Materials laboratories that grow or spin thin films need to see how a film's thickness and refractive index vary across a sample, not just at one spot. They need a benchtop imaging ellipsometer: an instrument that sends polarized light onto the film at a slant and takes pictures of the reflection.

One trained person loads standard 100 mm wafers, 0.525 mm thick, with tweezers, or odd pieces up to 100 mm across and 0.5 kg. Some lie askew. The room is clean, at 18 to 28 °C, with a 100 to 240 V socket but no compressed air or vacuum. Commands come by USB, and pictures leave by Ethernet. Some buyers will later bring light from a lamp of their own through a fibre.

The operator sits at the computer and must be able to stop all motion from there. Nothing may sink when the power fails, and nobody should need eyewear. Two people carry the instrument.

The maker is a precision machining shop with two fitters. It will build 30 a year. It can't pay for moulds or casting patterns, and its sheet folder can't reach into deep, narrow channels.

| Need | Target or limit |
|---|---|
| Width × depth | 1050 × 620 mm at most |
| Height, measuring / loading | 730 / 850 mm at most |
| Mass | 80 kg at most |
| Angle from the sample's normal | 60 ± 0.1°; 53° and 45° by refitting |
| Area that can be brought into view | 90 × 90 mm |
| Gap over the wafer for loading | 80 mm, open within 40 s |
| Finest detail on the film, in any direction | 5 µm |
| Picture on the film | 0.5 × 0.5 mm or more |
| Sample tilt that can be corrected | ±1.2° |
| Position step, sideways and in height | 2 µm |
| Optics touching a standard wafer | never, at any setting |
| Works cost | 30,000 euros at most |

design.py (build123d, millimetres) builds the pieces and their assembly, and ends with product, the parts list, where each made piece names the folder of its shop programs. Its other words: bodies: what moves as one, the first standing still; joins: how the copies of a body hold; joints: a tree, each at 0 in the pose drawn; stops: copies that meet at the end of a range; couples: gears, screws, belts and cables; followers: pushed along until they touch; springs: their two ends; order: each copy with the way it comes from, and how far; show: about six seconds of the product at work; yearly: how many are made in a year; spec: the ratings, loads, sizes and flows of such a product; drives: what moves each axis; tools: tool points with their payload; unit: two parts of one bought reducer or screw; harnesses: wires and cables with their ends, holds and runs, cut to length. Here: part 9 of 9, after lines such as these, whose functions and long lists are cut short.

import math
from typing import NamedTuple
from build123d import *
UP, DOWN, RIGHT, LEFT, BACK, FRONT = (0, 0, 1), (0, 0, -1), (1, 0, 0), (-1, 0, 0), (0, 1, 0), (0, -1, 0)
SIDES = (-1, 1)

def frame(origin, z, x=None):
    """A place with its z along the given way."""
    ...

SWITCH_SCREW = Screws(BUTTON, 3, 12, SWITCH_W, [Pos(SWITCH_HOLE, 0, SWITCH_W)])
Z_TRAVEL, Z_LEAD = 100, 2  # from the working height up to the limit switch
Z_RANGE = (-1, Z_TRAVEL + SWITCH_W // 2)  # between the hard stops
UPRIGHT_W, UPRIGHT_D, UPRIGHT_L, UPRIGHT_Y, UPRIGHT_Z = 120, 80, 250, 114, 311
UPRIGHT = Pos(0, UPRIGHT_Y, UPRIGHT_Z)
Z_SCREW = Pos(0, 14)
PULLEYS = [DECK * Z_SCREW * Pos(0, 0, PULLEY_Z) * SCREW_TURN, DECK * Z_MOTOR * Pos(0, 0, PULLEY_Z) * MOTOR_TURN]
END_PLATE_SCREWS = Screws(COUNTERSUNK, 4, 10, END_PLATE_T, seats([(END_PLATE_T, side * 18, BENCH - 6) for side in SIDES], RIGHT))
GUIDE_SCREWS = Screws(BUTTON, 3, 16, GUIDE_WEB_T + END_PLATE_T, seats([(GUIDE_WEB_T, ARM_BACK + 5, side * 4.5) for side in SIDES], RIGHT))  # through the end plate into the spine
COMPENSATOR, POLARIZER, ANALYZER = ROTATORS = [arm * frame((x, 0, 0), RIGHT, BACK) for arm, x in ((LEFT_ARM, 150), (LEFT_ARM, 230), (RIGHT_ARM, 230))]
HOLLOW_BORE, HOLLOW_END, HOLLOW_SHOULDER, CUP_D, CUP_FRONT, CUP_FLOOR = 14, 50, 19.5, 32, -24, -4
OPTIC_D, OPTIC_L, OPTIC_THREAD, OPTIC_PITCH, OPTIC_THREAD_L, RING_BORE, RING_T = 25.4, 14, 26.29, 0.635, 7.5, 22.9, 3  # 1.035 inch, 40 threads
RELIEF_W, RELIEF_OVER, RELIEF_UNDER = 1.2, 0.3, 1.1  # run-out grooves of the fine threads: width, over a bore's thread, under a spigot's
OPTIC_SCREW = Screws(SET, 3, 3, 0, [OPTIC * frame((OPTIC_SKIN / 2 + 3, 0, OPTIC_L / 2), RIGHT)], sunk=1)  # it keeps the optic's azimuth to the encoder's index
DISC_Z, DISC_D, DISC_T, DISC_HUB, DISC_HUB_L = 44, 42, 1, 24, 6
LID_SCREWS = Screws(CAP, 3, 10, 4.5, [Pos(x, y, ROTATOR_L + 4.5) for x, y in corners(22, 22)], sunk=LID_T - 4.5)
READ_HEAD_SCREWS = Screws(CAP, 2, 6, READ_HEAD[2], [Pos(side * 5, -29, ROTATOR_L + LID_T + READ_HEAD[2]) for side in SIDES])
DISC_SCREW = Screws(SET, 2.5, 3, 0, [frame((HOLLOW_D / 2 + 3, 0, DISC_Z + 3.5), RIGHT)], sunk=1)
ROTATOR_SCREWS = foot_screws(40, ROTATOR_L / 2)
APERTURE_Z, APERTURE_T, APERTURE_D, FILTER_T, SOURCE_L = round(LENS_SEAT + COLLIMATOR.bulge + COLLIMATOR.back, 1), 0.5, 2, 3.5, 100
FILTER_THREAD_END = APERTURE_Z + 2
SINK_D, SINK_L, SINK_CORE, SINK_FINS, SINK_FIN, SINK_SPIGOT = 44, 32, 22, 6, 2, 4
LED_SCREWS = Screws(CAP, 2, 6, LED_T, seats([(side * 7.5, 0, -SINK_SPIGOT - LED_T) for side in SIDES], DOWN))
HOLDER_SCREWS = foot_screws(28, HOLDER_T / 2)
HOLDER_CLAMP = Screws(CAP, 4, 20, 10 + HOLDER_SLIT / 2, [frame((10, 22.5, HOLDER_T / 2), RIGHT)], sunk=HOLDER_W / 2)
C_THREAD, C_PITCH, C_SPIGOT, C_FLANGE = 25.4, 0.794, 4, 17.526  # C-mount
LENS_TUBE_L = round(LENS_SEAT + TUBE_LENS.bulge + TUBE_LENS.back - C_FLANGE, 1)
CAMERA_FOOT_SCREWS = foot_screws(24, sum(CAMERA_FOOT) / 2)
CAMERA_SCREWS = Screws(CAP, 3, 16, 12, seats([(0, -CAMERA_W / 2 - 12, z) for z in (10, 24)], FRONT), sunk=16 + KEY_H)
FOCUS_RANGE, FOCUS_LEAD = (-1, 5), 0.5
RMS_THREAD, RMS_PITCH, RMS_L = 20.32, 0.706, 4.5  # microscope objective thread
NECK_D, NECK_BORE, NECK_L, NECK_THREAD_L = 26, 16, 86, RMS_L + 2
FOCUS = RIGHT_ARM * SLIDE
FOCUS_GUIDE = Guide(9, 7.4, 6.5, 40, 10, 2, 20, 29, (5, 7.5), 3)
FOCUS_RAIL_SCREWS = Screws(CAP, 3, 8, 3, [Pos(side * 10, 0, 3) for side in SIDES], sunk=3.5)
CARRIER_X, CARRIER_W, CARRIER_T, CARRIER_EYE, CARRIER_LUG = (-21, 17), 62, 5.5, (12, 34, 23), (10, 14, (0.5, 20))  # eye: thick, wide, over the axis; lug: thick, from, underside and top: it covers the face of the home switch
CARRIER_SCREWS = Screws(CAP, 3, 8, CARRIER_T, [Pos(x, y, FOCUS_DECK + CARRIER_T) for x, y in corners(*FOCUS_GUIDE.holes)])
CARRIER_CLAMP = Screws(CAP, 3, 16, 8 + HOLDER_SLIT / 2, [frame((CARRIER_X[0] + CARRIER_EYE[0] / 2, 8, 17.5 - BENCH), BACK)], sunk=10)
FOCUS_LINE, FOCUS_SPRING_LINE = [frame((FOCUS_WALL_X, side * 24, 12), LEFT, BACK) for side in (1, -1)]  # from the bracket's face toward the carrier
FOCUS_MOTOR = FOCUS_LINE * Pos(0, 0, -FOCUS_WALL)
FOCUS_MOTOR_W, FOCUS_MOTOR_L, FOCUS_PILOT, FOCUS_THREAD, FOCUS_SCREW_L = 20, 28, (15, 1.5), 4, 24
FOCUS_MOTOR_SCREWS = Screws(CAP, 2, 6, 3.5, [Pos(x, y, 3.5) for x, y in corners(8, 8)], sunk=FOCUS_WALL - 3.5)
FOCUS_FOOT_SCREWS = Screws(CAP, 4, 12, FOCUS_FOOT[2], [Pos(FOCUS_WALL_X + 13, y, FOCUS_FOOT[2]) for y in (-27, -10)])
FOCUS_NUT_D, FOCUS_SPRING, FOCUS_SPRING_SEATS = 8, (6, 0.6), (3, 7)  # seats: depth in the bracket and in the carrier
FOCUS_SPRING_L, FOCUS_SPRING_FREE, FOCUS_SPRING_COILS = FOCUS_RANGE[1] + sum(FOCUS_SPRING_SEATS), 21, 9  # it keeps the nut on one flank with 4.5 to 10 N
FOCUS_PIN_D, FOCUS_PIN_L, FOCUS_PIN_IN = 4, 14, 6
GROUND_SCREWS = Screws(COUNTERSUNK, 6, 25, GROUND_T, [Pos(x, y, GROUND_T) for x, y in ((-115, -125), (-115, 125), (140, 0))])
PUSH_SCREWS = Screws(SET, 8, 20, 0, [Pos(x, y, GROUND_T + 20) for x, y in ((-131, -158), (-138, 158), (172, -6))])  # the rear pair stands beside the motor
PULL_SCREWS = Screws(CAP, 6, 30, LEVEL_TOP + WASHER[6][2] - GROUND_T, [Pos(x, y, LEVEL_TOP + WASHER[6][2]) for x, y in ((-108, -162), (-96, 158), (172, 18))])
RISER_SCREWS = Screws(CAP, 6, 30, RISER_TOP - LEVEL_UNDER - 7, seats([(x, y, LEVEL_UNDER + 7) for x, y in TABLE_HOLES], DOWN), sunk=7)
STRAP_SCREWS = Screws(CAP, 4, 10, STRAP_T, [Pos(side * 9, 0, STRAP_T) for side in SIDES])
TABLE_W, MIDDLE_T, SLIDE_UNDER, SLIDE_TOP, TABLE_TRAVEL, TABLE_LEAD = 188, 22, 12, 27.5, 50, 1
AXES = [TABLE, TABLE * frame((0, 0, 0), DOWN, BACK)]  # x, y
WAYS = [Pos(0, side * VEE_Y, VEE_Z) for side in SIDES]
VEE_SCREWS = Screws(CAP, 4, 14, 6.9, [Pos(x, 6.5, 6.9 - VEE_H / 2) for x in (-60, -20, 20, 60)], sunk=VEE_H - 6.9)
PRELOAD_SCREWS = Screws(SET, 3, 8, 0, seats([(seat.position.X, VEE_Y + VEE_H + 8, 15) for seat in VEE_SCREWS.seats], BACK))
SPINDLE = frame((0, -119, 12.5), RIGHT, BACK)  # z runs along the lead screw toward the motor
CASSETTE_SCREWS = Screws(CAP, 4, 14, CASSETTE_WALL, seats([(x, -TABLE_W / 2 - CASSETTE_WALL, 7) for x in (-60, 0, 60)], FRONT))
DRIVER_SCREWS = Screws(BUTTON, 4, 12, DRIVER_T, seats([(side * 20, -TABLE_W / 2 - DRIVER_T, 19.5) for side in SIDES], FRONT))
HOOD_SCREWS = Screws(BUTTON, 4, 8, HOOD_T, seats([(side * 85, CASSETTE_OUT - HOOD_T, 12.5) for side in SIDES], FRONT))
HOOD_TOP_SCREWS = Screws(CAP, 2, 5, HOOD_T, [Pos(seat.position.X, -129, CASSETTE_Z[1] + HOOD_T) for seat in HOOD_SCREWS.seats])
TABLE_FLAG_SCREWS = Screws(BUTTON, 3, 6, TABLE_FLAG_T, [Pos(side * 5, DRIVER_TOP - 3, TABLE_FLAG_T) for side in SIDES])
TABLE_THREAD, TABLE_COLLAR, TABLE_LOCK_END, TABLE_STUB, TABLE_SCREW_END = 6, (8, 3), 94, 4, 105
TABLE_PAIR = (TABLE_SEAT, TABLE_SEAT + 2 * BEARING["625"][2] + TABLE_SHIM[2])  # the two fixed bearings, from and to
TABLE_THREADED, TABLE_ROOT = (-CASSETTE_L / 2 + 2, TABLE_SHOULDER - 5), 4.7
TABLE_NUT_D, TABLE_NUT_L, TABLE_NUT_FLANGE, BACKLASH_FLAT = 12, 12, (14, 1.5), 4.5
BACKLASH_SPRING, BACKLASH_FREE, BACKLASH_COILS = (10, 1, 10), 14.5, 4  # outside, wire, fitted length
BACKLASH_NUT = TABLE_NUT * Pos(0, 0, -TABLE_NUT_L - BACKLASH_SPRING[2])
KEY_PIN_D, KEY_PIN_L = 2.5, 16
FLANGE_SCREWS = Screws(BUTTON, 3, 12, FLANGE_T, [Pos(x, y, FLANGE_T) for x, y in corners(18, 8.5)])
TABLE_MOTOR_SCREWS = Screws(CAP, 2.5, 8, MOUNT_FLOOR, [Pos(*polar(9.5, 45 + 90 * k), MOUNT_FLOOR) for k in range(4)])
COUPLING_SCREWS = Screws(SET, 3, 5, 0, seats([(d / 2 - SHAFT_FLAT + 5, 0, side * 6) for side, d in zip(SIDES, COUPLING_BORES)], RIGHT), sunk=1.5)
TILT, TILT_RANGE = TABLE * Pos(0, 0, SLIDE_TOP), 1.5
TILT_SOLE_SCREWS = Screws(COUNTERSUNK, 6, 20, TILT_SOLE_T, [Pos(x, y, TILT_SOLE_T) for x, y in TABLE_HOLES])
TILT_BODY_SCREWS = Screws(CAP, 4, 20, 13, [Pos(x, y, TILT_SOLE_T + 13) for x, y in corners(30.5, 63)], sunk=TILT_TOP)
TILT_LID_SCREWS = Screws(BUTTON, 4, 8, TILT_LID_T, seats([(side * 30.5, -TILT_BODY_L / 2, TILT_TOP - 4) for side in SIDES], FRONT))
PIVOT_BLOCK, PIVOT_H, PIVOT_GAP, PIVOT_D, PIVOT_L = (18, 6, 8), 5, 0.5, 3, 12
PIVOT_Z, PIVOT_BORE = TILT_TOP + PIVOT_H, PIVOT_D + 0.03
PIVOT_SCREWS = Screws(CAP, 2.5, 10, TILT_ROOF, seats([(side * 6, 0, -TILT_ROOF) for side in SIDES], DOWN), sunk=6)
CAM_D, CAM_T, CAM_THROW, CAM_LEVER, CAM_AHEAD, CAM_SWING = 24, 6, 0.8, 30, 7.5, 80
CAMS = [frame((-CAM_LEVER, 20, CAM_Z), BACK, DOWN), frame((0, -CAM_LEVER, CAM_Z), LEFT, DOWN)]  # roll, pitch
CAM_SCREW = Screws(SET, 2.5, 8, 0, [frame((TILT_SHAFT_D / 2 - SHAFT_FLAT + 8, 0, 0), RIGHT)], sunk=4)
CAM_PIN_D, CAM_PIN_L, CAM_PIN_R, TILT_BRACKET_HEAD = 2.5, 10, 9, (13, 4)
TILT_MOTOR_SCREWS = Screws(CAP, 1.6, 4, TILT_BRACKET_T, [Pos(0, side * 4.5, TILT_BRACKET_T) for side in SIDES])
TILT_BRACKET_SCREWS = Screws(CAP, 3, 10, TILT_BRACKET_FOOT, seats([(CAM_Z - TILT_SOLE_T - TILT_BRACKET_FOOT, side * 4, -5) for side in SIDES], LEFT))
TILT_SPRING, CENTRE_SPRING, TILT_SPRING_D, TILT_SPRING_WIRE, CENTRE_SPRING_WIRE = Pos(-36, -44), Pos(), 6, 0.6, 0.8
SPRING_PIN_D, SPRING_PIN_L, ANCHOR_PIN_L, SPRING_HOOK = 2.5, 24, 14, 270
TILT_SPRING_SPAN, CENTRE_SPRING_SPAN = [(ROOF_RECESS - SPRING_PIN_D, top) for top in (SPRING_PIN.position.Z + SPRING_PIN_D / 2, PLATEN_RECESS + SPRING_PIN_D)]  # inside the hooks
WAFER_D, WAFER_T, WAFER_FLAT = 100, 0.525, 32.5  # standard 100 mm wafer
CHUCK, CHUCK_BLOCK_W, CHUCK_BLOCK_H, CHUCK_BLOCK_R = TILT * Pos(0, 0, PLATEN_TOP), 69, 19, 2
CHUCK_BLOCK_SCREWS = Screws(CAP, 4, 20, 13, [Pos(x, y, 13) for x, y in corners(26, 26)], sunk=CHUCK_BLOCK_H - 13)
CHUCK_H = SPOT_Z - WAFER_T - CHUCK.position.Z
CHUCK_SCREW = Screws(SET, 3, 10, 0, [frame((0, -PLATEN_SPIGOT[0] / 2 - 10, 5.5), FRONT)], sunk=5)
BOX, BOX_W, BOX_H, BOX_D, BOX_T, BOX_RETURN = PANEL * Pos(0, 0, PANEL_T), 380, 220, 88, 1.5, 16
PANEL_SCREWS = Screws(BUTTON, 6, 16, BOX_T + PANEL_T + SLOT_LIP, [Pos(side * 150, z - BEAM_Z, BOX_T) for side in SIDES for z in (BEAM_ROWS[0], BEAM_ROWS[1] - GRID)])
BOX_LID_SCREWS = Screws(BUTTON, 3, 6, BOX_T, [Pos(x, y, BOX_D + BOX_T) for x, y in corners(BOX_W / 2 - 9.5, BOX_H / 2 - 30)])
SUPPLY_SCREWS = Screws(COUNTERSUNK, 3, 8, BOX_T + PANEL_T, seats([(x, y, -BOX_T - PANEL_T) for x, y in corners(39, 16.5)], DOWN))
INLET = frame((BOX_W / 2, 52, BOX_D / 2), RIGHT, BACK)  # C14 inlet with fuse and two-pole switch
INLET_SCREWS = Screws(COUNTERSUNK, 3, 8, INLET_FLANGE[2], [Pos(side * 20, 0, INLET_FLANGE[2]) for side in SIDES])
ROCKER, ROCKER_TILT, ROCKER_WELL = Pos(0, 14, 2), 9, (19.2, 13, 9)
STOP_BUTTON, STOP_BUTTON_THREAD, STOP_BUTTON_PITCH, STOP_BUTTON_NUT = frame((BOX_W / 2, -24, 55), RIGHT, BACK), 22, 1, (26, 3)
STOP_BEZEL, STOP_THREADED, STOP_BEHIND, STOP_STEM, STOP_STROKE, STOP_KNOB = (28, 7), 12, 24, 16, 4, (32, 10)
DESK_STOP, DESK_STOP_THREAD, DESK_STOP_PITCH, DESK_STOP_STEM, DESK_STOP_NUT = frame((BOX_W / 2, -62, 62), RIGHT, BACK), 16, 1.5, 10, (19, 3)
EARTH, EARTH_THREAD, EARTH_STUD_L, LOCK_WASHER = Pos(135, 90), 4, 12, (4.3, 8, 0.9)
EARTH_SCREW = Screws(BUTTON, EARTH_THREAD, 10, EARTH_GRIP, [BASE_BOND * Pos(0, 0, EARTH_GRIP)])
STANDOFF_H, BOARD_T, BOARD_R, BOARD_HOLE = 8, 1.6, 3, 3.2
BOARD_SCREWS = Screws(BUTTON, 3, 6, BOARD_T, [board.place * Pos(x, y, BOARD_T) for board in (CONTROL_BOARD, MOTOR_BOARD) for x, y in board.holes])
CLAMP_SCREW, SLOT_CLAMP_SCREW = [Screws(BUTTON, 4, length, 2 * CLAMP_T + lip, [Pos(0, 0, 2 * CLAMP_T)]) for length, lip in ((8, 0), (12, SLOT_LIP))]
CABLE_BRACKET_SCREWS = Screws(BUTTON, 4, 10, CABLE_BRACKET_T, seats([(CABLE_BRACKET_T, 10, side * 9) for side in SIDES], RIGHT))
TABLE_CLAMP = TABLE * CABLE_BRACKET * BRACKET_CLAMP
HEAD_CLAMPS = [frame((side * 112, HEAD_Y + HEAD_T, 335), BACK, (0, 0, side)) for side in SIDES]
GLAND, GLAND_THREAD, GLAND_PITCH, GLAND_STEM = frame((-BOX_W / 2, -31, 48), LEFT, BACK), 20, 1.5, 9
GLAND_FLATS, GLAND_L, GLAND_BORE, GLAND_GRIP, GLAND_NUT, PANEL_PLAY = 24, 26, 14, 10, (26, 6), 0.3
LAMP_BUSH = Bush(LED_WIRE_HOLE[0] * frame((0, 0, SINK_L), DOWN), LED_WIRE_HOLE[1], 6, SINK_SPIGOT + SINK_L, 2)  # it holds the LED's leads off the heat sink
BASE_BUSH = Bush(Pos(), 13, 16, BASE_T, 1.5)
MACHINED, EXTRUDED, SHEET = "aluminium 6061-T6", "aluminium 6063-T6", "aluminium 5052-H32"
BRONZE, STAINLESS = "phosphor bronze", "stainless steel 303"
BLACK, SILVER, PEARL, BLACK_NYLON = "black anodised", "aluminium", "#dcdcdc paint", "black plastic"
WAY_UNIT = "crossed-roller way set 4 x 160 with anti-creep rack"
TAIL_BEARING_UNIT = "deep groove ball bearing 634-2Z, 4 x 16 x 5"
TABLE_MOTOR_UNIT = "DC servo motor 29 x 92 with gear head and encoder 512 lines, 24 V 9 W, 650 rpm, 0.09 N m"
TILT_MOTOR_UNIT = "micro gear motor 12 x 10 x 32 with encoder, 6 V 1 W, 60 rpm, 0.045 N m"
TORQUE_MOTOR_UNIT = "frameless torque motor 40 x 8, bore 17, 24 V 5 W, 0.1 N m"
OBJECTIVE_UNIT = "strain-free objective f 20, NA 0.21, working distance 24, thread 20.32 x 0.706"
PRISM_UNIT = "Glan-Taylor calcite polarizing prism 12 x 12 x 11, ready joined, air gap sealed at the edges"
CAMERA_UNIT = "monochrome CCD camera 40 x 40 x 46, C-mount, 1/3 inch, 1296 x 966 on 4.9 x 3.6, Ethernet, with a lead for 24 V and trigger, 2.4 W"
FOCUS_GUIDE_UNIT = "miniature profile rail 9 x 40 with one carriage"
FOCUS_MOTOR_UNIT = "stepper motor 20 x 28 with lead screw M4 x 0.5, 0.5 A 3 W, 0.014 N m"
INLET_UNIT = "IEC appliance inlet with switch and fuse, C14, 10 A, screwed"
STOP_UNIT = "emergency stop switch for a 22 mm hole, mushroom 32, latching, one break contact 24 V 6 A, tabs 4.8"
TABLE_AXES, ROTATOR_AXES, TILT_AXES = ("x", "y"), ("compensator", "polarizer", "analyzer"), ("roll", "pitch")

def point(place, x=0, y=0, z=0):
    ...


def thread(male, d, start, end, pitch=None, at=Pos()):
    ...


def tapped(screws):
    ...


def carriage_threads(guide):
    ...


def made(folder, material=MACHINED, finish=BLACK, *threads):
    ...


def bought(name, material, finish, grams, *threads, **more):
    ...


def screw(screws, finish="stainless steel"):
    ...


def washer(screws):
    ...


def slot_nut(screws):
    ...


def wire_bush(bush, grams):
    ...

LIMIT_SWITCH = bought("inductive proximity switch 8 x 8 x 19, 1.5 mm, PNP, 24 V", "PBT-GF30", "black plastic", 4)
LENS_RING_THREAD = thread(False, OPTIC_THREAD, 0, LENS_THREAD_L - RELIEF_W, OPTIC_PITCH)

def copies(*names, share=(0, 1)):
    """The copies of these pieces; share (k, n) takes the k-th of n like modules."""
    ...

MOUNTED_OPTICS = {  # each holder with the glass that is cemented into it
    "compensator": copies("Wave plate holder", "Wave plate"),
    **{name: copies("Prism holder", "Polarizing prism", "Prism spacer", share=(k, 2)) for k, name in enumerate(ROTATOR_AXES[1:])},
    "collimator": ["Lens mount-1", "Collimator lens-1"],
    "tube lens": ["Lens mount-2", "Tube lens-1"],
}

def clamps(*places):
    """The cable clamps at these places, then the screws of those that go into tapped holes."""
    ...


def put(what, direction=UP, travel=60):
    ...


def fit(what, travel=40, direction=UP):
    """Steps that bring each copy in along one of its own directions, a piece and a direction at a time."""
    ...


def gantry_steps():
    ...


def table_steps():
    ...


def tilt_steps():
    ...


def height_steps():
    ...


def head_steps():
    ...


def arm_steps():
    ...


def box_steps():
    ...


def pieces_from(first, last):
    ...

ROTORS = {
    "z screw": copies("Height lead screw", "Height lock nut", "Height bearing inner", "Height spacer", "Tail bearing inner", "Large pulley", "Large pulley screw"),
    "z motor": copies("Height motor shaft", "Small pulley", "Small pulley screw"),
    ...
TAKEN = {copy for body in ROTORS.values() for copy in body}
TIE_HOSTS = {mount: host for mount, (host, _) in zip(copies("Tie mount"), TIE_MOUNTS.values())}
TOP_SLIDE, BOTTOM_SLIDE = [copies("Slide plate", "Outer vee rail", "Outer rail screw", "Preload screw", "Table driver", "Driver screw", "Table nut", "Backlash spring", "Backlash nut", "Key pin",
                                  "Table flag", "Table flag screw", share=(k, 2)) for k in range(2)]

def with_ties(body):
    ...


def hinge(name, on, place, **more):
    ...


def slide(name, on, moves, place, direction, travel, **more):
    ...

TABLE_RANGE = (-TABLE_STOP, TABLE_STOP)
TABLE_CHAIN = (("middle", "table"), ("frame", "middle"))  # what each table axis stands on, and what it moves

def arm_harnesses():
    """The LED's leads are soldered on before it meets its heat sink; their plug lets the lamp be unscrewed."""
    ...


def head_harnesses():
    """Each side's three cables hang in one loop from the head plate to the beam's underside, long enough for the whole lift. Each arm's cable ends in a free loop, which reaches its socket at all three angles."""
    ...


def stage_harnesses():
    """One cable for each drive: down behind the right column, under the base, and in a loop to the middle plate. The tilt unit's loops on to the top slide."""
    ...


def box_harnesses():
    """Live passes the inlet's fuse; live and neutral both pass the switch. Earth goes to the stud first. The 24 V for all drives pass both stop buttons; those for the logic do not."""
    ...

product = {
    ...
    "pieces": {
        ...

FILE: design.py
        "Left end plate": made("left_end_plate", SHEET),
        "Right end plate": made("right_end_plate", SHEET),
        "End plate screw": screw(END_PLATE_SCREWS),
        "Fibre guide": made("fibre_guide", "PA12", BLACK_NYLON),
        "Fibre guide screw": screw(GUIDE_SCREWS, "blackened steel"),
        # rotators: compensator, polarizer, analyzer
        "Rotator housing": made("rotator_housing"),
        "Housing circlip": bought("bore snap ring without lugs SB 26 x 1, groove 26.8 x 1.1", "spring steel", "blackened steel", 1, flexible=True),
        "Rotator foot screw": screw(ROTATOR_SCREWS),
        "Rotator lid": made("rotator_lid"),
        "Rotator lid screw": screw(LID_SCREWS),
        "Hollow shaft": made("hollow_shaft", STAINLESS, "stainless steel", thread(False, OPTIC_THREAD, CUP_FRONT, CUP_FRONT + OPTIC_THREAD_L - RELIEF_W, OPTIC_PITCH)),
        "Rotator bearing outer": {"bought": "BEARING 6803"},
        "Rotator bearing inner": {"bought": "BEARING 6803"},
        "Wave spring": bought("wave spring washer for bearing 6000, 25.6 x 21.4 x 0.3, 40 N", "spring steel", "bright steel", 0.4, flexible=True),
        "Shaft circlip": bought("shaft circlip with inverted lugs AV 17 x 1, groove 16.2 x 1.1", "spring steel", "blackened steel", 0.9, flexible=True),
        "Rotator stator": bought(TORQUE_MOTOR_UNIT, "laminated silicon steel", "copper", 61),
        "Rotator rotor": bought(TORQUE_MOTOR_UNIT, "steel ring with neodymium magnets", "nickel", 22.4),
        "Encoder disc": bought("reflective code disc 42 on a hub, bore 17, 3600 lines with index", "aluminium", "chrome", 7, *tapped(DISC_SCREW.within(Pos(0, 0, DISC_Z)))),
        "Encoder disc screw": screw(DISC_SCREW),
        "Encoder head": bought("reflective encoder read head, 100-fold interpolation, 3.3 V 0.1 W", "PBT-GF30", "black plastic", 2),
        "Encoder head screw": screw(READ_HEAD_SCREWS),
        "Wave plate holder": made("wave_plate_holder"),
        "Wave plate": bought("zero-order quartz quarter-wave plate 15 x 2, 660 nm, unmounted", "glass", "clear glass", 0.9),
        "Prism holder": made("prism_holder"),
        "Polarizing prism": bought(PRISM_UNIT, "glass", "clear glass", 2.1),
        "Prism spacer": bought(PRISM_UNIT, "PET", "black plastic", 0.01),
        "Optic set screw": screw(OPTIC_SCREW),
        "Optic ring": made("optic_ring", "brass C360", "brass", thread(True, OPTIC_THREAD, 0, RING_T, OPTIC_PITCH)),
        # source and camera
        "Tube holder": made("tube_holder"),
        "Holder foot screw": screw(HOLDER_SCREWS),
        "Holder clamp screw": screw(HOLDER_CLAMP),
        "Source tube": made("source_tube", MACHINED, BLACK, LENS_RING_THREAD, thread(False, OPTIC_THREAD, SOURCE_L, FILTER_THREAD_END + RELIEF_W, OPTIC_PITCH)),
        "Lens mount": made("lens_mount", "brass C360", "brass"),
        "Collimator lens": bought("achromatic doublet 20 mm, f 75 mm, coated 400-700 nm", "glass", "clear glass", 4.8),
        "Spot stop": made("spot_stop", "steel DC01", "blackened steel"),
        "Field aperture": made("field_aperture", "steel DC01", "blackened steel"),
        "Diffuser": bought("ground glass diffuser 25.4 x 2, 1500 grit", "glass", "clear glass", 2.5),
        "Band filter": bought("band-pass filter 25.4 x 3.5, 660 nm, 10 nm wide", "glass", "clear glass", 4.5),
        "Heat sink": made("heat_sink", MACHINED, BLACK, thread(True, OPTIC_THREAD, -SINK_SPIGOT, -RELIEF_W, OPTIC_PITCH)),
        "Lamp wire bush": wire_bush(LAMP_BUSH, 0.2),
        "Source LED": bought("power LED 660 nm on a 20 mm metal-core disc, 2.2 V 1.5 W", "aluminium", "white paint", 1.5),
        "LED screw": screw(LED_SCREWS),
        "Lens tube": made("lens_tube", MACHINED, BLACK, LENS_RING_THREAD, thread(True, C_THREAD, LENS_TUBE_L + RELIEF_W, LENS_TUBE_L + C_SPIGOT, C_PITCH)),
        "Tube lens": bought("achromatic doublet 20 mm, f 125 mm, coated 400-700 nm", "glass", "clear glass", 4.3),
        "Camera": bought(CAMERA_UNIT, "aluminium", BLACK, 109, thread(False, C_THREAD, 0, C_SPIGOT + 1, C_PITCH), *tapped(CAMERA_SCREWS)),
        "Camera sensor": bought(CAMERA_UNIT, "ceramic", "#3a3560 plastic", 1),
        "Camera seal": made("camera_seal", "felt", "black felt"),
        "Camera bracket": made("camera_bracket"),
        "Camera screw": screw(CAMERA_SCREWS),
        "Camera foot screw": screw(CAMERA_FOOT_SCREWS),
        # objective and focus slide
        "Objective": bought(OBJECTIVE_UNIT, "brass", "chrome", 52, thread(True, RMS_THREAD, 0, RMS_L, RMS_PITCH)),
        "Objective doublet": bought(OBJECTIVE_UNIT, "glass", "clear glass", 1.5),
        "Objective rear lens": bought(OBJECTIVE_UNIT, "glass", "clear glass", 1),
        "Objective tube": made("objective_tube", MACHINED, BLACK, thread(False, RMS_THREAD, 0, NECK_THREAD_L - RELIEF_W, RMS_PITCH)),
        "Nose seal": made("nose_seal", "felt", "black felt"),
        "Focus carrier": made("focus_carrier"),
        "Carrier screw": screw(CARRIER_SCREWS),
        "Carrier clamp screw": screw(CARRIER_CLAMP),
        "Focus rail": bought(FOCUS_GUIDE_UNIT, "bearing steel", "ground steel", 15),
        "Focus carriage": bought(FOCUS_GUIDE_UNIT, "bearing steel", "ground steel", 16, *carriage_threads(FOCUS_GUIDE)),
        "Focus rail screw": screw(FOCUS_RAIL_SCREWS),
        "Focus nut": made("focus_nut", BRONZE, "bronze", thread(False, FOCUS_THREAD, 0, CARRIER_LUG[0], FOCUS_LEAD)),
        "Focus bracket": made("focus_bracket"),
        "Focus bracket screw": screw(FOCUS_FOOT_SCREWS),
        "Focus motor": bought(FOCUS_MOTOR_UNIT, "steel", "black paint", 58, *tapped(FOCUS_MOTOR_SCREWS)),
        "Focus spindle": bought(FOCUS_MOTOR_UNIT, "stainless steel 303", "steel", 4, thread(True, FOCUS_THREAD, FOCUS_MOTOR_L / 2 + 3, FOCUS_MOTOR_L / 2 + FOCUS_SCREW_L, FOCUS_LEAD)),
        "Focus motor screw": screw(FOCUS_MOTOR_SCREWS),
        "Focus spring": made("focus_spring", "spring steel", "spring steel"),
        "Focus home switch": LIMIT_SWITCH,
        "Focus switch screw": screw(SWITCH_SCREW),
        "Focus stop pin": {"bought": f"ISO2338 {FOCUS_PIN_D}x{FOCUS_PIN_L}"},
        # levelling base
        "Ground plate": made("ground_plate"),
        "Thrust pad": made("thrust_pad", "stainless steel 420", "stainless steel"),
        "Ground screw": screw(GROUND_SCREWS),
        "Levelling plate": made("levelling_plate"),
        "Push screw": screw(PUSH_SCREWS),
        "Pull screw": screw(PULL_SCREWS),
        "Pull washer": washer(PULL_SCREWS),
        "Locking strap": made("locking_strap", "stainless steel 304", "stainless steel"),
        "Strap screw": screw(STRAP_SCREWS),
        "Table riser": made("table_riser"),
        "Riser screw": screw(RISER_SCREWS),
        # cross table: the copies of the x axis come first
        "Middle plate": made("middle_plate"),
        "Cable bracket": made("cable_bracket", EXTRUDED),
        "Cable bracket screw": screw(CABLE_BRACKET_SCREWS),
        "Slide plate": made("slide_plate"),
        "Inner vee rail": bought(WAY_UNIT, "bearing steel", "ground steel", 122),
        "Inner rail screw": screw(VEE_SCREWS),
        "Outer vee rail": bought(WAY_UNIT, "bearing steel", "ground steel", 122),
        "Outer rail screw": screw(VEE_SCREWS),
        "Roller retainer": bought(WAY_UNIT, "bearing steel", "ground steel", 9),
        "Preload screw": screw(PRELOAD_SCREWS),
        "Drive cassette": made("drive_cassette"),
        "Cassette screw": screw(CASSETTE_SCREWS),
        "Cassette hood": made("cassette_hood", SHEET),
        "Hood screw": screw(HOOD_SCREWS),
        "Hood top screw": screw(HOOD_TOP_SCREWS),
        "Table limit switch": LIMIT_SWITCH,
        "Table switch screw": screw(SWITCH_SCREW),
        "Table driver": made("table_driver"),
        "Driver screw": screw(DRIVER_SCREWS),
        "Table nut": made("table_nut", BRONZE, "bronze", thread(False, TABLE_THREAD, -TABLE_NUT_L, TABLE_NUT_FLANGE[1], TABLE_LEAD)),
        "Backlash spring": made("backlash_spring", "spring steel", "spring steel"),
        "Backlash nut": made("backlash_nut", BRONZE, "bronze", thread(False, TABLE_THREAD, -TABLE_NUT_L, 0, TABLE_LEAD)),
        "Key pin": {"bought": f"ISO2338 {KEY_PIN_D}x{KEY_PIN_L}"},
        "Table flag": made("table_flag", "steel DC01", "zinc steel"),
        "Table flag screw": screw(TABLE_FLAG_SCREWS),
        "Table lead screw": made("table_lead_screw", "stainless steel 304", "stainless steel", thread(True, TABLE_THREAD, *TABLE_THREADED, TABLE_LEAD), thread(True, 5, TABLE_PAIR[1], TABLE_LOCK_END)),
        "Table collar": made("table_collar", STAINLESS, "stainless steel"),
        "Table bearing outer": {"bought": "BEARING 625"},
        "Table bearing inner": {"bought": "BEARING 625"},
        "Table bearing shim": bought("precision shim washer 5 x 8 x 0.2, from a set in steps of 0.01", "stainless steel", "stainless steel", 0.05),
        "Table tail outer": bought(TAIL_BEARING_UNIT, "bearing steel", "steel", 4),
        "Table tail inner": bought(TAIL_BEARING_UNIT, "bearing steel", "steel", 1.3),
        "Bearing cap": made("bearing_cap", STAINLESS, "stainless steel"),
        "Table lock nut": {"bought": "ISO4035 M5"},
        "Tail plate": made("tail_plate"),
        "Tail plate screw": screw(FLANGE_SCREWS),
        "Coupling": bought("slit shaft coupling 16 x 20, bores 4 and 5, 0.5 N m", "aluminium 7075", "aluminium", 9, *tapped(COUPLING_SCREWS)),
        "Coupling screw": screw(COUPLING_SCREWS),
        "Motor mount": made("motor_mount"),
        "Motor mount screw": screw(FLANGE_SCREWS, "blackened steel"),
        "Table motor": bought(TABLE_MOTOR_UNIT, "steel", "black paint", 260, *tapped(TABLE_MOTOR_SCREWS)),
        "Table motor shaft": bought(TABLE_MOTOR_UNIT, "steel", "steel", 6),
        "Table motor screw": screw(TABLE_MOTOR_SCREWS),
        # tilt unit: the copies for roll come before those for pitch
        "Tilt sole": made("tilt_sole"),
        "Tilt sole screw": screw(TILT_SOLE_SCREWS),
        "Tilt bracket": made("tilt_bracket"),
        "Tilt bracket screw": screw(TILT_BRACKET_SCREWS),
        "Tilt motor": bought(TILT_MOTOR_UNIT, "steel", "zinc steel", 10.5, *tapped(TILT_MOTOR_SCREWS)),
        "Tilt motor shaft": bought(TILT_MOTOR_UNIT, "steel", "steel", 1),
        "Tilt motor screw": screw(TILT_MOTOR_SCREWS),
        "Eccentric": made("eccentric", STAINLESS, "stainless steel"),
        "Eccentric screw": screw(CAM_SCREW),

        "Cam stop pin": {"bought": f"ISO2338 {CAM_PIN_D}x{CAM_PIN_L}"},
        "Tilt housing": made("tilt_housing"),
        "Tilt housing screw": screw(TILT_BODY_SCREWS, "blackened steel"),
        "Tilt lid": made("tilt_lid", SHEET),
        "Tilt lid screw": screw(TILT_LID_SCREWS),
        "Pivot block": made("pivot_block"),
        "Pivot screw": screw(PIVOT_SCREWS),
        "Pivot pin": {"bought": f"ISO2338 {PIVOT_D}x{PIVOT_L}"},
        "Pivot washer": bought("bronze thrust washer 3.2 x 6 x 0.5", "bronze", "bronze", 0.09),
        "Pivot wave washer": bought("wave spring washer 6 x 3.2 x 0.1, free height 0.65, 15 N at 0.5", "spring steel", "bright steel", 0.01, flexible=True),
        "Cardan ring": made("cardan_ring"),
        "Platen": made("platen"),
        "Cam pad": made("cam_pad", BRONZE, "bronze"),
        "Tilt spring": bought("extension spring 6 x 0.6 with two hooks, free length 15, 0.8 N/mm", "spring steel", "zinc steel", 0.5),
        "Centre spring": bought("extension spring 6 x 0.8 with two hooks, free length 18, 2.5 N/mm", "spring steel", "zinc steel", 0.9),
        "Spring pin": {"bought": f"ISO2338 {SPRING_PIN_D}x{SPRING_PIN_L}"},
        "Anchor pin": {"bought": f"ISO2338 {SPRING_PIN_D}x{ANCHOR_PIN_L}"},
        "Chuck block": made("chuck_block"),
        "Chuck block screw": screw(CHUCK_BLOCK_SCREWS),
        "Chuck": made("chuck"),
        "Chuck screw": screw(CHUCK_SCREW, "blackened steel"),
        "Wafer": bought("silicon wafer 100 x 0.525", "silicon", "#77787c chrome", 9.5, prop=True),
        # rear panel and electronics box
        "Rear panel": made("rear_panel", SHEET, SILVER),
        "Panel screw": screw(PANEL_SCREWS),
        "Panel slot nut": slot_nut(PANEL_SCREWS),
        "Box tray": made("box_tray", SHEET, "aluminium"),
        "Box lid": made("box_lid", SHEET, "aluminium"),
        "Box lid screw": screw(BOX_LID_SCREWS),
        "Clinch nut": {"bought": "CLINCH M3"},
        "Standoff": {"bought": f"STANDOFF M3x{STANDOFF_H}"},
        "Earth stud": {"bought": f"STUD M{EARTH_THREAD}x{EARTH_STUD_L}"},
        "Earth lock washer": bought("serrated lock washer DIN 6798 A 4.3", "spring steel", "zinc steel", 0.2),
        "Earth washer": {"bought": f"ISO7089 M{EARTH_THREAD}"},
        "Earth nut": {"bought": f"ISO4035 M{EARTH_THREAD}"},
        "Earth screw": screw(EARTH_SCREW),
        "Power supply": bought("enclosed power supply 24 V 108 W, 4.5 A, 129 x 97 x 30", "aluminium", "aluminium", 340, *tapped(SUPPLY_SCREWS)),
        "Supply screw": screw(SUPPLY_SCREWS),
        "Mains inlet": bought(INLET_UNIT, "PA6", "black plastic", 28),
        "Mains rocker": bought(INLET_UNIT, "PC", "red plastic", 1.5),
        "Inlet screw": screw(INLET_SCREWS),
        "Stop switch": bought(STOP_UNIT, "PA6-GF30", "yellow plastic", 16, thread(True, STOP_BUTTON_THREAD, -STOP_THREADED, 0, STOP_BUTTON_PITCH)),
        "Stop knob": bought(STOP_UNIT, "PC", "red plastic", 8),
        "Stop switch nut": bought("panel nut M22 x 1, 26 across flats", "brass", "nickel", 5, thread(False, STOP_BUTTON_THREAD, 0, STOP_BUTTON_NUT[1], STOP_BUTTON_PITCH)),
        "Desk stop socket": bought("M12 power panel socket, T-coded, 63 V 12 A, M16 x 1.5, solder cups", "brass", "nickel", 18, thread(True, DESK_STOP_THREAD, -DESK_STOP_STEM, 0, DESK_STOP_PITCH)),
        "Desk stop nut": bought("panel nut M16 x 1.5, 19 across flats", "brass", "nickel", 3, thread(False, DESK_STOP_THREAD, 0, DESK_STOP_NUT[1], DESK_STOP_PITCH)),
        "Control board": made("control_board", "FR4", "FR4"),
        "Motor board": made("motor_board", "FR4", "FR4"),
        "Board screw": screw(BOARD_SCREWS),
        # wiring
        "Snap bushing": bought("nylon snap bushing, a cable grommet for a 16 mm hole, bore 12.7", "PA6", BLACK_NYLON, 0.8, flexible=True),
        "Cable gland": bought("cable gland M20 x 1.5 with a seal for three cables of 5 mm", "PA6", "light grey plastic", 10, thread(True, GLAND_THREAD, -GLAND_STEM, 0, GLAND_PITCH)),
        "Gland nut": bought("lock nut M20 x 1.5 for a gland, 26 across flats", "PA6", "light grey plastic", 1.9, thread(False, GLAND_THREAD, 0, GLAND_NUT[1], GLAND_PITCH)),
        "Base cable bush": wire_bush(BASE_BUSH, 1.4),
        "Cable clamp": bought("nylon cable clamp 10, 10 wide, for M4", "PA6", "black plastic", 0.9),
        "Cable clamp screw": screw(CLAMP_SCREW, "blackened steel"),
        "Slot clamp screw": screw(SLOT_CLAMP_SCREW),
        "Beam clamp nut": slot_nut(SLOT_CLAMP_SCREW),
        "Column clamp nut": slot_nut(SLOT_CLAMP_SCREW),
        "Tie mount": bought("self-adhesive cable tie mount 12.5 x 12.5", "PA6", "black plastic", 0.3),
    },
    "bodies": {
        "frame": ["Base plate-1"],
        "head": with_ties([copy for copy in pieces_from("Upright", "Focus stop pin") if copy not in TAKEN]) + clamps(*HEAD_CLAMPS),
        "middle": with_ties([copy for copy in pieces_from("Middle plate", "Table motor screw") if copy not in {*TAKEN, *TOP_SLIDE, *BOTTOM_SLIDE}]) + clamps(TABLE_CLAMP),
        "table": TOP_SLIDE + with_ties([copy for copy in pieces_from("Tilt sole", "Wafer") if copy not in TAKEN]),
        **ROTORS,
        "mains switch": ["Mains rocker-1"],
        "stop button": ["Stop knob-1"],
    },
    "joins": [
        *[[f"{a}-{n}", f"{b}-{n}", how] for n in (1, 2) for a, b, how in (("Column cap", "Column", "press"), ("Table nut", "Table driver", "press"), ("Key pin", "Table driver", "press"), ("Cam stop pin", "Eccentric", "press"))],
        *[[f"{a}-{n}", f"{b}-{n}", "glue"] for n in (1, 2, 3) for a, b in (("Rotator stator", "Rotator housing"), ("Rotator rotor", "Hollow shaft"))],
        *[[f"Arm dowel-{n + 1}", f"Saddle-{n // 2 + 1}", "press"] for n in range(4)],
        *[[pin, "Cardan ring-1", "press"] for pin in copies("Pivot pin")],
        *[[nut, "Box tray-1", "press"] for nut in copies("Clinch nut", "Standoff", "Earth stud")],
        *[[f"Rotator bearing inner-{n + 1}", f"Hollow shaft-{n // 2 + 1}", "press"] for n in range(6)],
        *[[f"Table tail inner-{k + 1}", f"Table lead screw-{k + 1}", "press"] for k in range(2)],
        *[[ring, "Height lead screw-1", "press"] for ring in copies("Height bearing inner", "Tail bearing inner")],
        *[[ring, "Bearing block-1", "press"] for ring in copies("Height bearing outer")],
        *[[pad, "Ground plate-1", "press"] for pad in copies("Thrust pad")],
        ["Spring pin-1", "Platen-1", "press"], ["Cam pad-1", "Platen-1", "press"],
        ["Focus nut-1", "Focus carrier-1", "press"], ["Focus stop pin-1", "Right spine-1", "press"],
        ["Laser module-1", "Laser barrel-1", "glue"], ["Position detector-1", "Detector mount-1", "glue"],
        *[[piece, holder, "glue"] for holder, *glass in MOUNTED_OPTICS.values() for piece in glass[:2]],
        ["Nose seal-1", "Right nose-1", "glue"], ["Camera seal-1", "Right end plate-1", "glue"],
        ["Lamp wire bush-1", "Heat sink-1", "glue"], ["Laser wire bush-1", "Laser barrel-1", "glue"], ["Detector wire bush-1", "Detector mount-1", "glue"],
        *[[bush, "Base plate-1", "glue"] for bush in copies("Base cable bush")],
        *[[bushing, "Box tray-1", "snap"] for bushing in copies("Snap bushing")],
        ["Tube holder-1", "Source tube-1", "clamp"], ["Tube holder-2", "Lens tube-1", "clamp"], ["Focus carrier-1", "Objective tube-1", "clamp"],
        *[[mount, host, "glue"] for mount, host in TIE_HOSTS.items()],
        ["Wafer-1", "Chuck-1", "rests"],
    ],
    "joints": [
        slide("z axis", "frame", "head", UPRIGHT * Z_SCREW, UP, Z_RANGE),
        hinge("z screw", "head", PULLEYS[0]),
        hinge("z motor", "head", PULLEYS[1]),
        *[hinge(name, "head", rotator) for name, rotator in zip(ROTATOR_AXES, ROTATORS)],
        slide("focus", "head", "focus", FOCUS, RIGHT, FOCUS_RANGE),
        hinge("focus screw", "head", FOCUS * FOCUS_MOTOR),
        *[joint for name, axis, (on, moves) in reversed(list(zip(TABLE_AXES, AXES, TABLE_CHAIN))) for joint in (
            slide(f"{name} axis", on, moves, axis, RIGHT, TABLE_RANGE),
            *[slide(f"{name} rollers {n + 1}", on, f"{name} rollers {n + 1}", axis * WAYS[n], RIGHT, [end / 2 for end in TABLE_RANGE]) for n in range(2)],
            hinge(f"{name} screw", "middle", axis * SPINDLE))],
        *[hinge(f"{name} cam", "table", TILT * cam, range=[-CAM_SWING, CAM_SWING]) for name, cam in zip(TILT_AXES, CAMS)],
        hinge("roll", "table", TILT * frame((0, 0, PIVOT_Z), BACK), moves="cardan ring", range=[-TILT_RANGE, TILT_RANGE]),
        hinge("pitch", "cardan ring", TILT * frame((0, 0, PIVOT_Z), LEFT), moves="platen", range=[-TILT_RANGE, TILT_RANGE]),
        hinge("mains switch", "frame", BOX * INLET * ROCKER * frame((0, 0, 0), BACK), range=[0, 2 * ROCKER_TILT], holds_by=["Mains rocker-1", "Mains inlet-1"]),
        slide("stop button", "frame", "stop button", BOX * STOP_BUTTON, DOWN, (0, STOP_STROKE), holds_by=["Stop knob-1", "Stop switch-1"]),
    ],
    "stops": [
        {"joint": "z axis", "at": Z_RANGE[0], "between": ["Bearing block-1", "Stop post-1"]},
        {"joint": "z axis", "at": Z_RANGE[1], "between": ["End block-1", "Nut block-1"]},
        {"joint": "focus", "at": FOCUS_RANGE[0], "between": ["Focus carrier-1", "Focus stop pin-1"]},
        {"joint": "focus", "at": FOCUS_RANGE[1], "between": ["Focus carrier-1", "Focus bracket-1"]},
        *[{"joint": f"{name} axis", "at": end, "between": [f"Table driver-{k + 1}", f"Drive cassette-{k + 1}"]} for k, name in enumerate(TABLE_AXES) for end in TABLE_RANGE],
        *[{"joint": f"{name} cam", "at": side * CAM_SWING, "between": [f"Cam stop pin-{k + 1}", f"Tilt bracket-{k + 1}"]} for k, name in enumerate(TILT_AXES) for side in SIDES],
    ],
    "couples": [
        {"follows": "z screw", "drive": "z axis", "ratio": 360 / Z_LEAD, "between": ["Height lead screw-1", "Height nut-1"]},
        {"follows": "z motor", "drive": "z screw", "between": ["Small pulley-1", "Large pulley-1"], "belt": "Belt-1"},
        *[{"follows": f"{name} screw", "drive": f"{name} axis", "ratio": SIDES[k] * 360 / TABLE_LEAD, "between": [f"Table lead screw-{k + 1}", f"{nut}-{k + 1}"]}
          for k, name in enumerate(TABLE_AXES) for nut in ("Table nut", "Backlash nut")],
        {"follows": "focus screw", "drive": "focus", "ratio": 360 / FOCUS_LEAD, "between": ["Focus spindle-1", "Focus nut-1"]},
        *[{"follows": f"{name} rollers {n + 1}", "drive": f"{name} axis", "ratio": 0.5, "between": [f"Roller retainer-{2 * k + n + 1}", f"{rail} vee rail-{2 * k + n + 1}"], "unit": True}
          for k, (name, rail) in enumerate(zip(TABLE_AXES, ("Outer", "Inner"))) for n in range(2)],
    ],
    "followers": [
        {"joint": "roll", "between": ["Cardan ring-1", "Eccentric-1"], "toward": -1},
        {"joint": "pitch", "between": ["Cam pad-1", "Eccentric-2"], "toward": -1},
    ],
    "springs": [
        {"copy": "Focus spring-1", "from": ["head", point(FOCUS * FOCUS_SPRING_LINE, z=-FOCUS_SPRING_SEATS[0])], "to": ["focus", point(FOCUS * FOCUS_SPRING_LINE, z=FOCUS_SPRING_L - FOCUS_SPRING_SEATS[0])]},
        *[{"copy": copy, "from": ["table", point(TILT * place, z=low)], "to": ["platen", point(TILT * place, z=high)]}
          for copy, place, (low, high) in (("Tilt spring-1", TILT_SPRING, TILT_SPRING_SPAN), ("Centre spring-1", CENTRE_SPRING, CENTRE_SPRING_SPAN))],
        *[{"copy": f"Backlash spring-{k + 1}", "from": [body, point(axis * BACKLASH_NUT)], "to": [body, point(axis * BACKLASH_NUT, z=BACKLASH_SPRING[2])]}
          for k, (axis, body) in enumerate(zip(AXES, ("table", "frame")))],
    ],
    "drives": [
        {"joint": "z axis", "by": ["Height gearbox-1", "Height motor shaft-1"], "rated": 900, "peak": 1500, "speed": 3, "brake": False},  # the thread locks itself
        *[{"joint": f"{name} axis", "by": [f"Table motor-{k + 1}", f"Table motor shaft-{k + 1}"], "rated": 60, "peak": 120, "speed": 10, "brake": False} for k, name in enumerate(TABLE_AXES)],
        *[{"joint": name, "by": [f"Rotator stator-{k + 1}", f"Rotator rotor-{k + 1}"], "rated": 0.1, "peak": 0.28, "speed": 360, "brake": False} for k, name in enumerate(ROTATOR_AXES)],
        {"joint": "focus", "by": ["Focus motor-1", "Focus spindle-1"], "rated": 20, "peak": 30, "speed": 2, "brake": False},
        *[{"joint": f"{name} cam", "by": [f"Tilt motor-{k + 1}", f"Tilt motor shaft-{k + 1}"], "rated": 0.045, "peak": 0.17, "speed": 270, "brake": False} for k, name in enumerate(TILT_AXES)],
    ],
    "tools": [{"on": "Chuck-1", "at": point(CHUCK, z=CHUCK_H), "payload_kg": 0.5}],
    # Supplies: 100 to 240 V AC, 1.3 A at most, through the fused and switched inlet to the power supply of 24 V, 4.5 A. Earth goes to the box, and on to the supply and the base plate.
    # Motor board J1: the 24 V for the drives and the LED pass the stop button on the box and the one on the operator's desk; a second, fused 24 V keeps both processors, the encoders, the switches and the camera alive through a stop.
    # Its fourth pin has 24 V only while the hold-to-run button on the desk is pressed; without it the height motor can't lower the head.
    # Left head harness, motor board J3: two rotator motors 24 V 0.4 A, height motor 24 V 1.2 A, their encoders 3.3 V, source LED 0.7 A, alignment laser 5 V.
    # Right head harness, J4: analyzer motor 24 V 0.4 A with its encoder, focus stepper 0.5 A a phase, switches of focus and z 24 V, camera 24 V 0.1 A with its trigger; position detector to control board J2.
    # Stage harness, J5: a cable each for x and y, with the motor 24 V 0.4 A, its encoder and two switches; J6: one for the two tilt motors 6 V 0.2 A and their encoders.
    # The lines to the computer end at the control board's USB socket and at the camera's Ethernet jack.
    "harnesses": [*box_harnesses(), *stage_harnesses(), *arm_harnesses(), *head_harnesses()],
    "order": [
        {"put": ["Base plate-1"]},
        *put(copies("Foot nut"), DOWN), *put(copies("Foot"), DOWN),
        *gantry_steps(), *box_steps(), *height_steps(), *table_steps(), *tilt_steps(), *head_steps(), *arm_steps(),
        *fit(["Junction box-1"], 25), {"put": copies("Junction screw"), "path": [[35, 0, 0], [0, 0, UPRIGHT_L]]},
        *fit(copies("Box lid", "Box lid screw"), BOX_D + 20),
        *put(["Wafer-1"], FRONT, WAFER_D),
    ],
    "show": [
        {"move": {"z axis": 60, "y axis": -TABLE_TRAVEL}, "seconds": 1.2},
        {"move": {"z axis": 0, "y axis": 0}, "seconds": 1.2},
        {"move": {"roll cam": 30, "pitch cam": -45}, "seconds": 0.4},
        {"move": {"roll cam": 0, "pitch cam": 0, "x axis": -35}, "seconds": 0.7},
        {"move": {"compensator": 45, "polarizer": 200, "analyzer": -140, "focus": 3}, "seconds": 1},
        {"move": {"x axis": 35, "y axis": 25}, "seconds": 0.9},
        {"move": {"polarizer": 360, "analyzer": 0, "focus": 0, "x axis": 0, "y axis": 0}, "seconds": 1},
    ],
    "spec": {
        "grams": 75000,
        "size": [957, 555, 656],
        "volts": 230, "watts": 108, "wafer": WAFER_D,
        "loads": [{"on": bar, "newtons": 450, "way": list(UP)} for bar in copies("Handle bar")],  # two people carry the instrument
        "mates": [["Chuck-1", "wafer chuck 100", point(CHUCK, z=CHUCK_H), list(UP)]],
    },
}
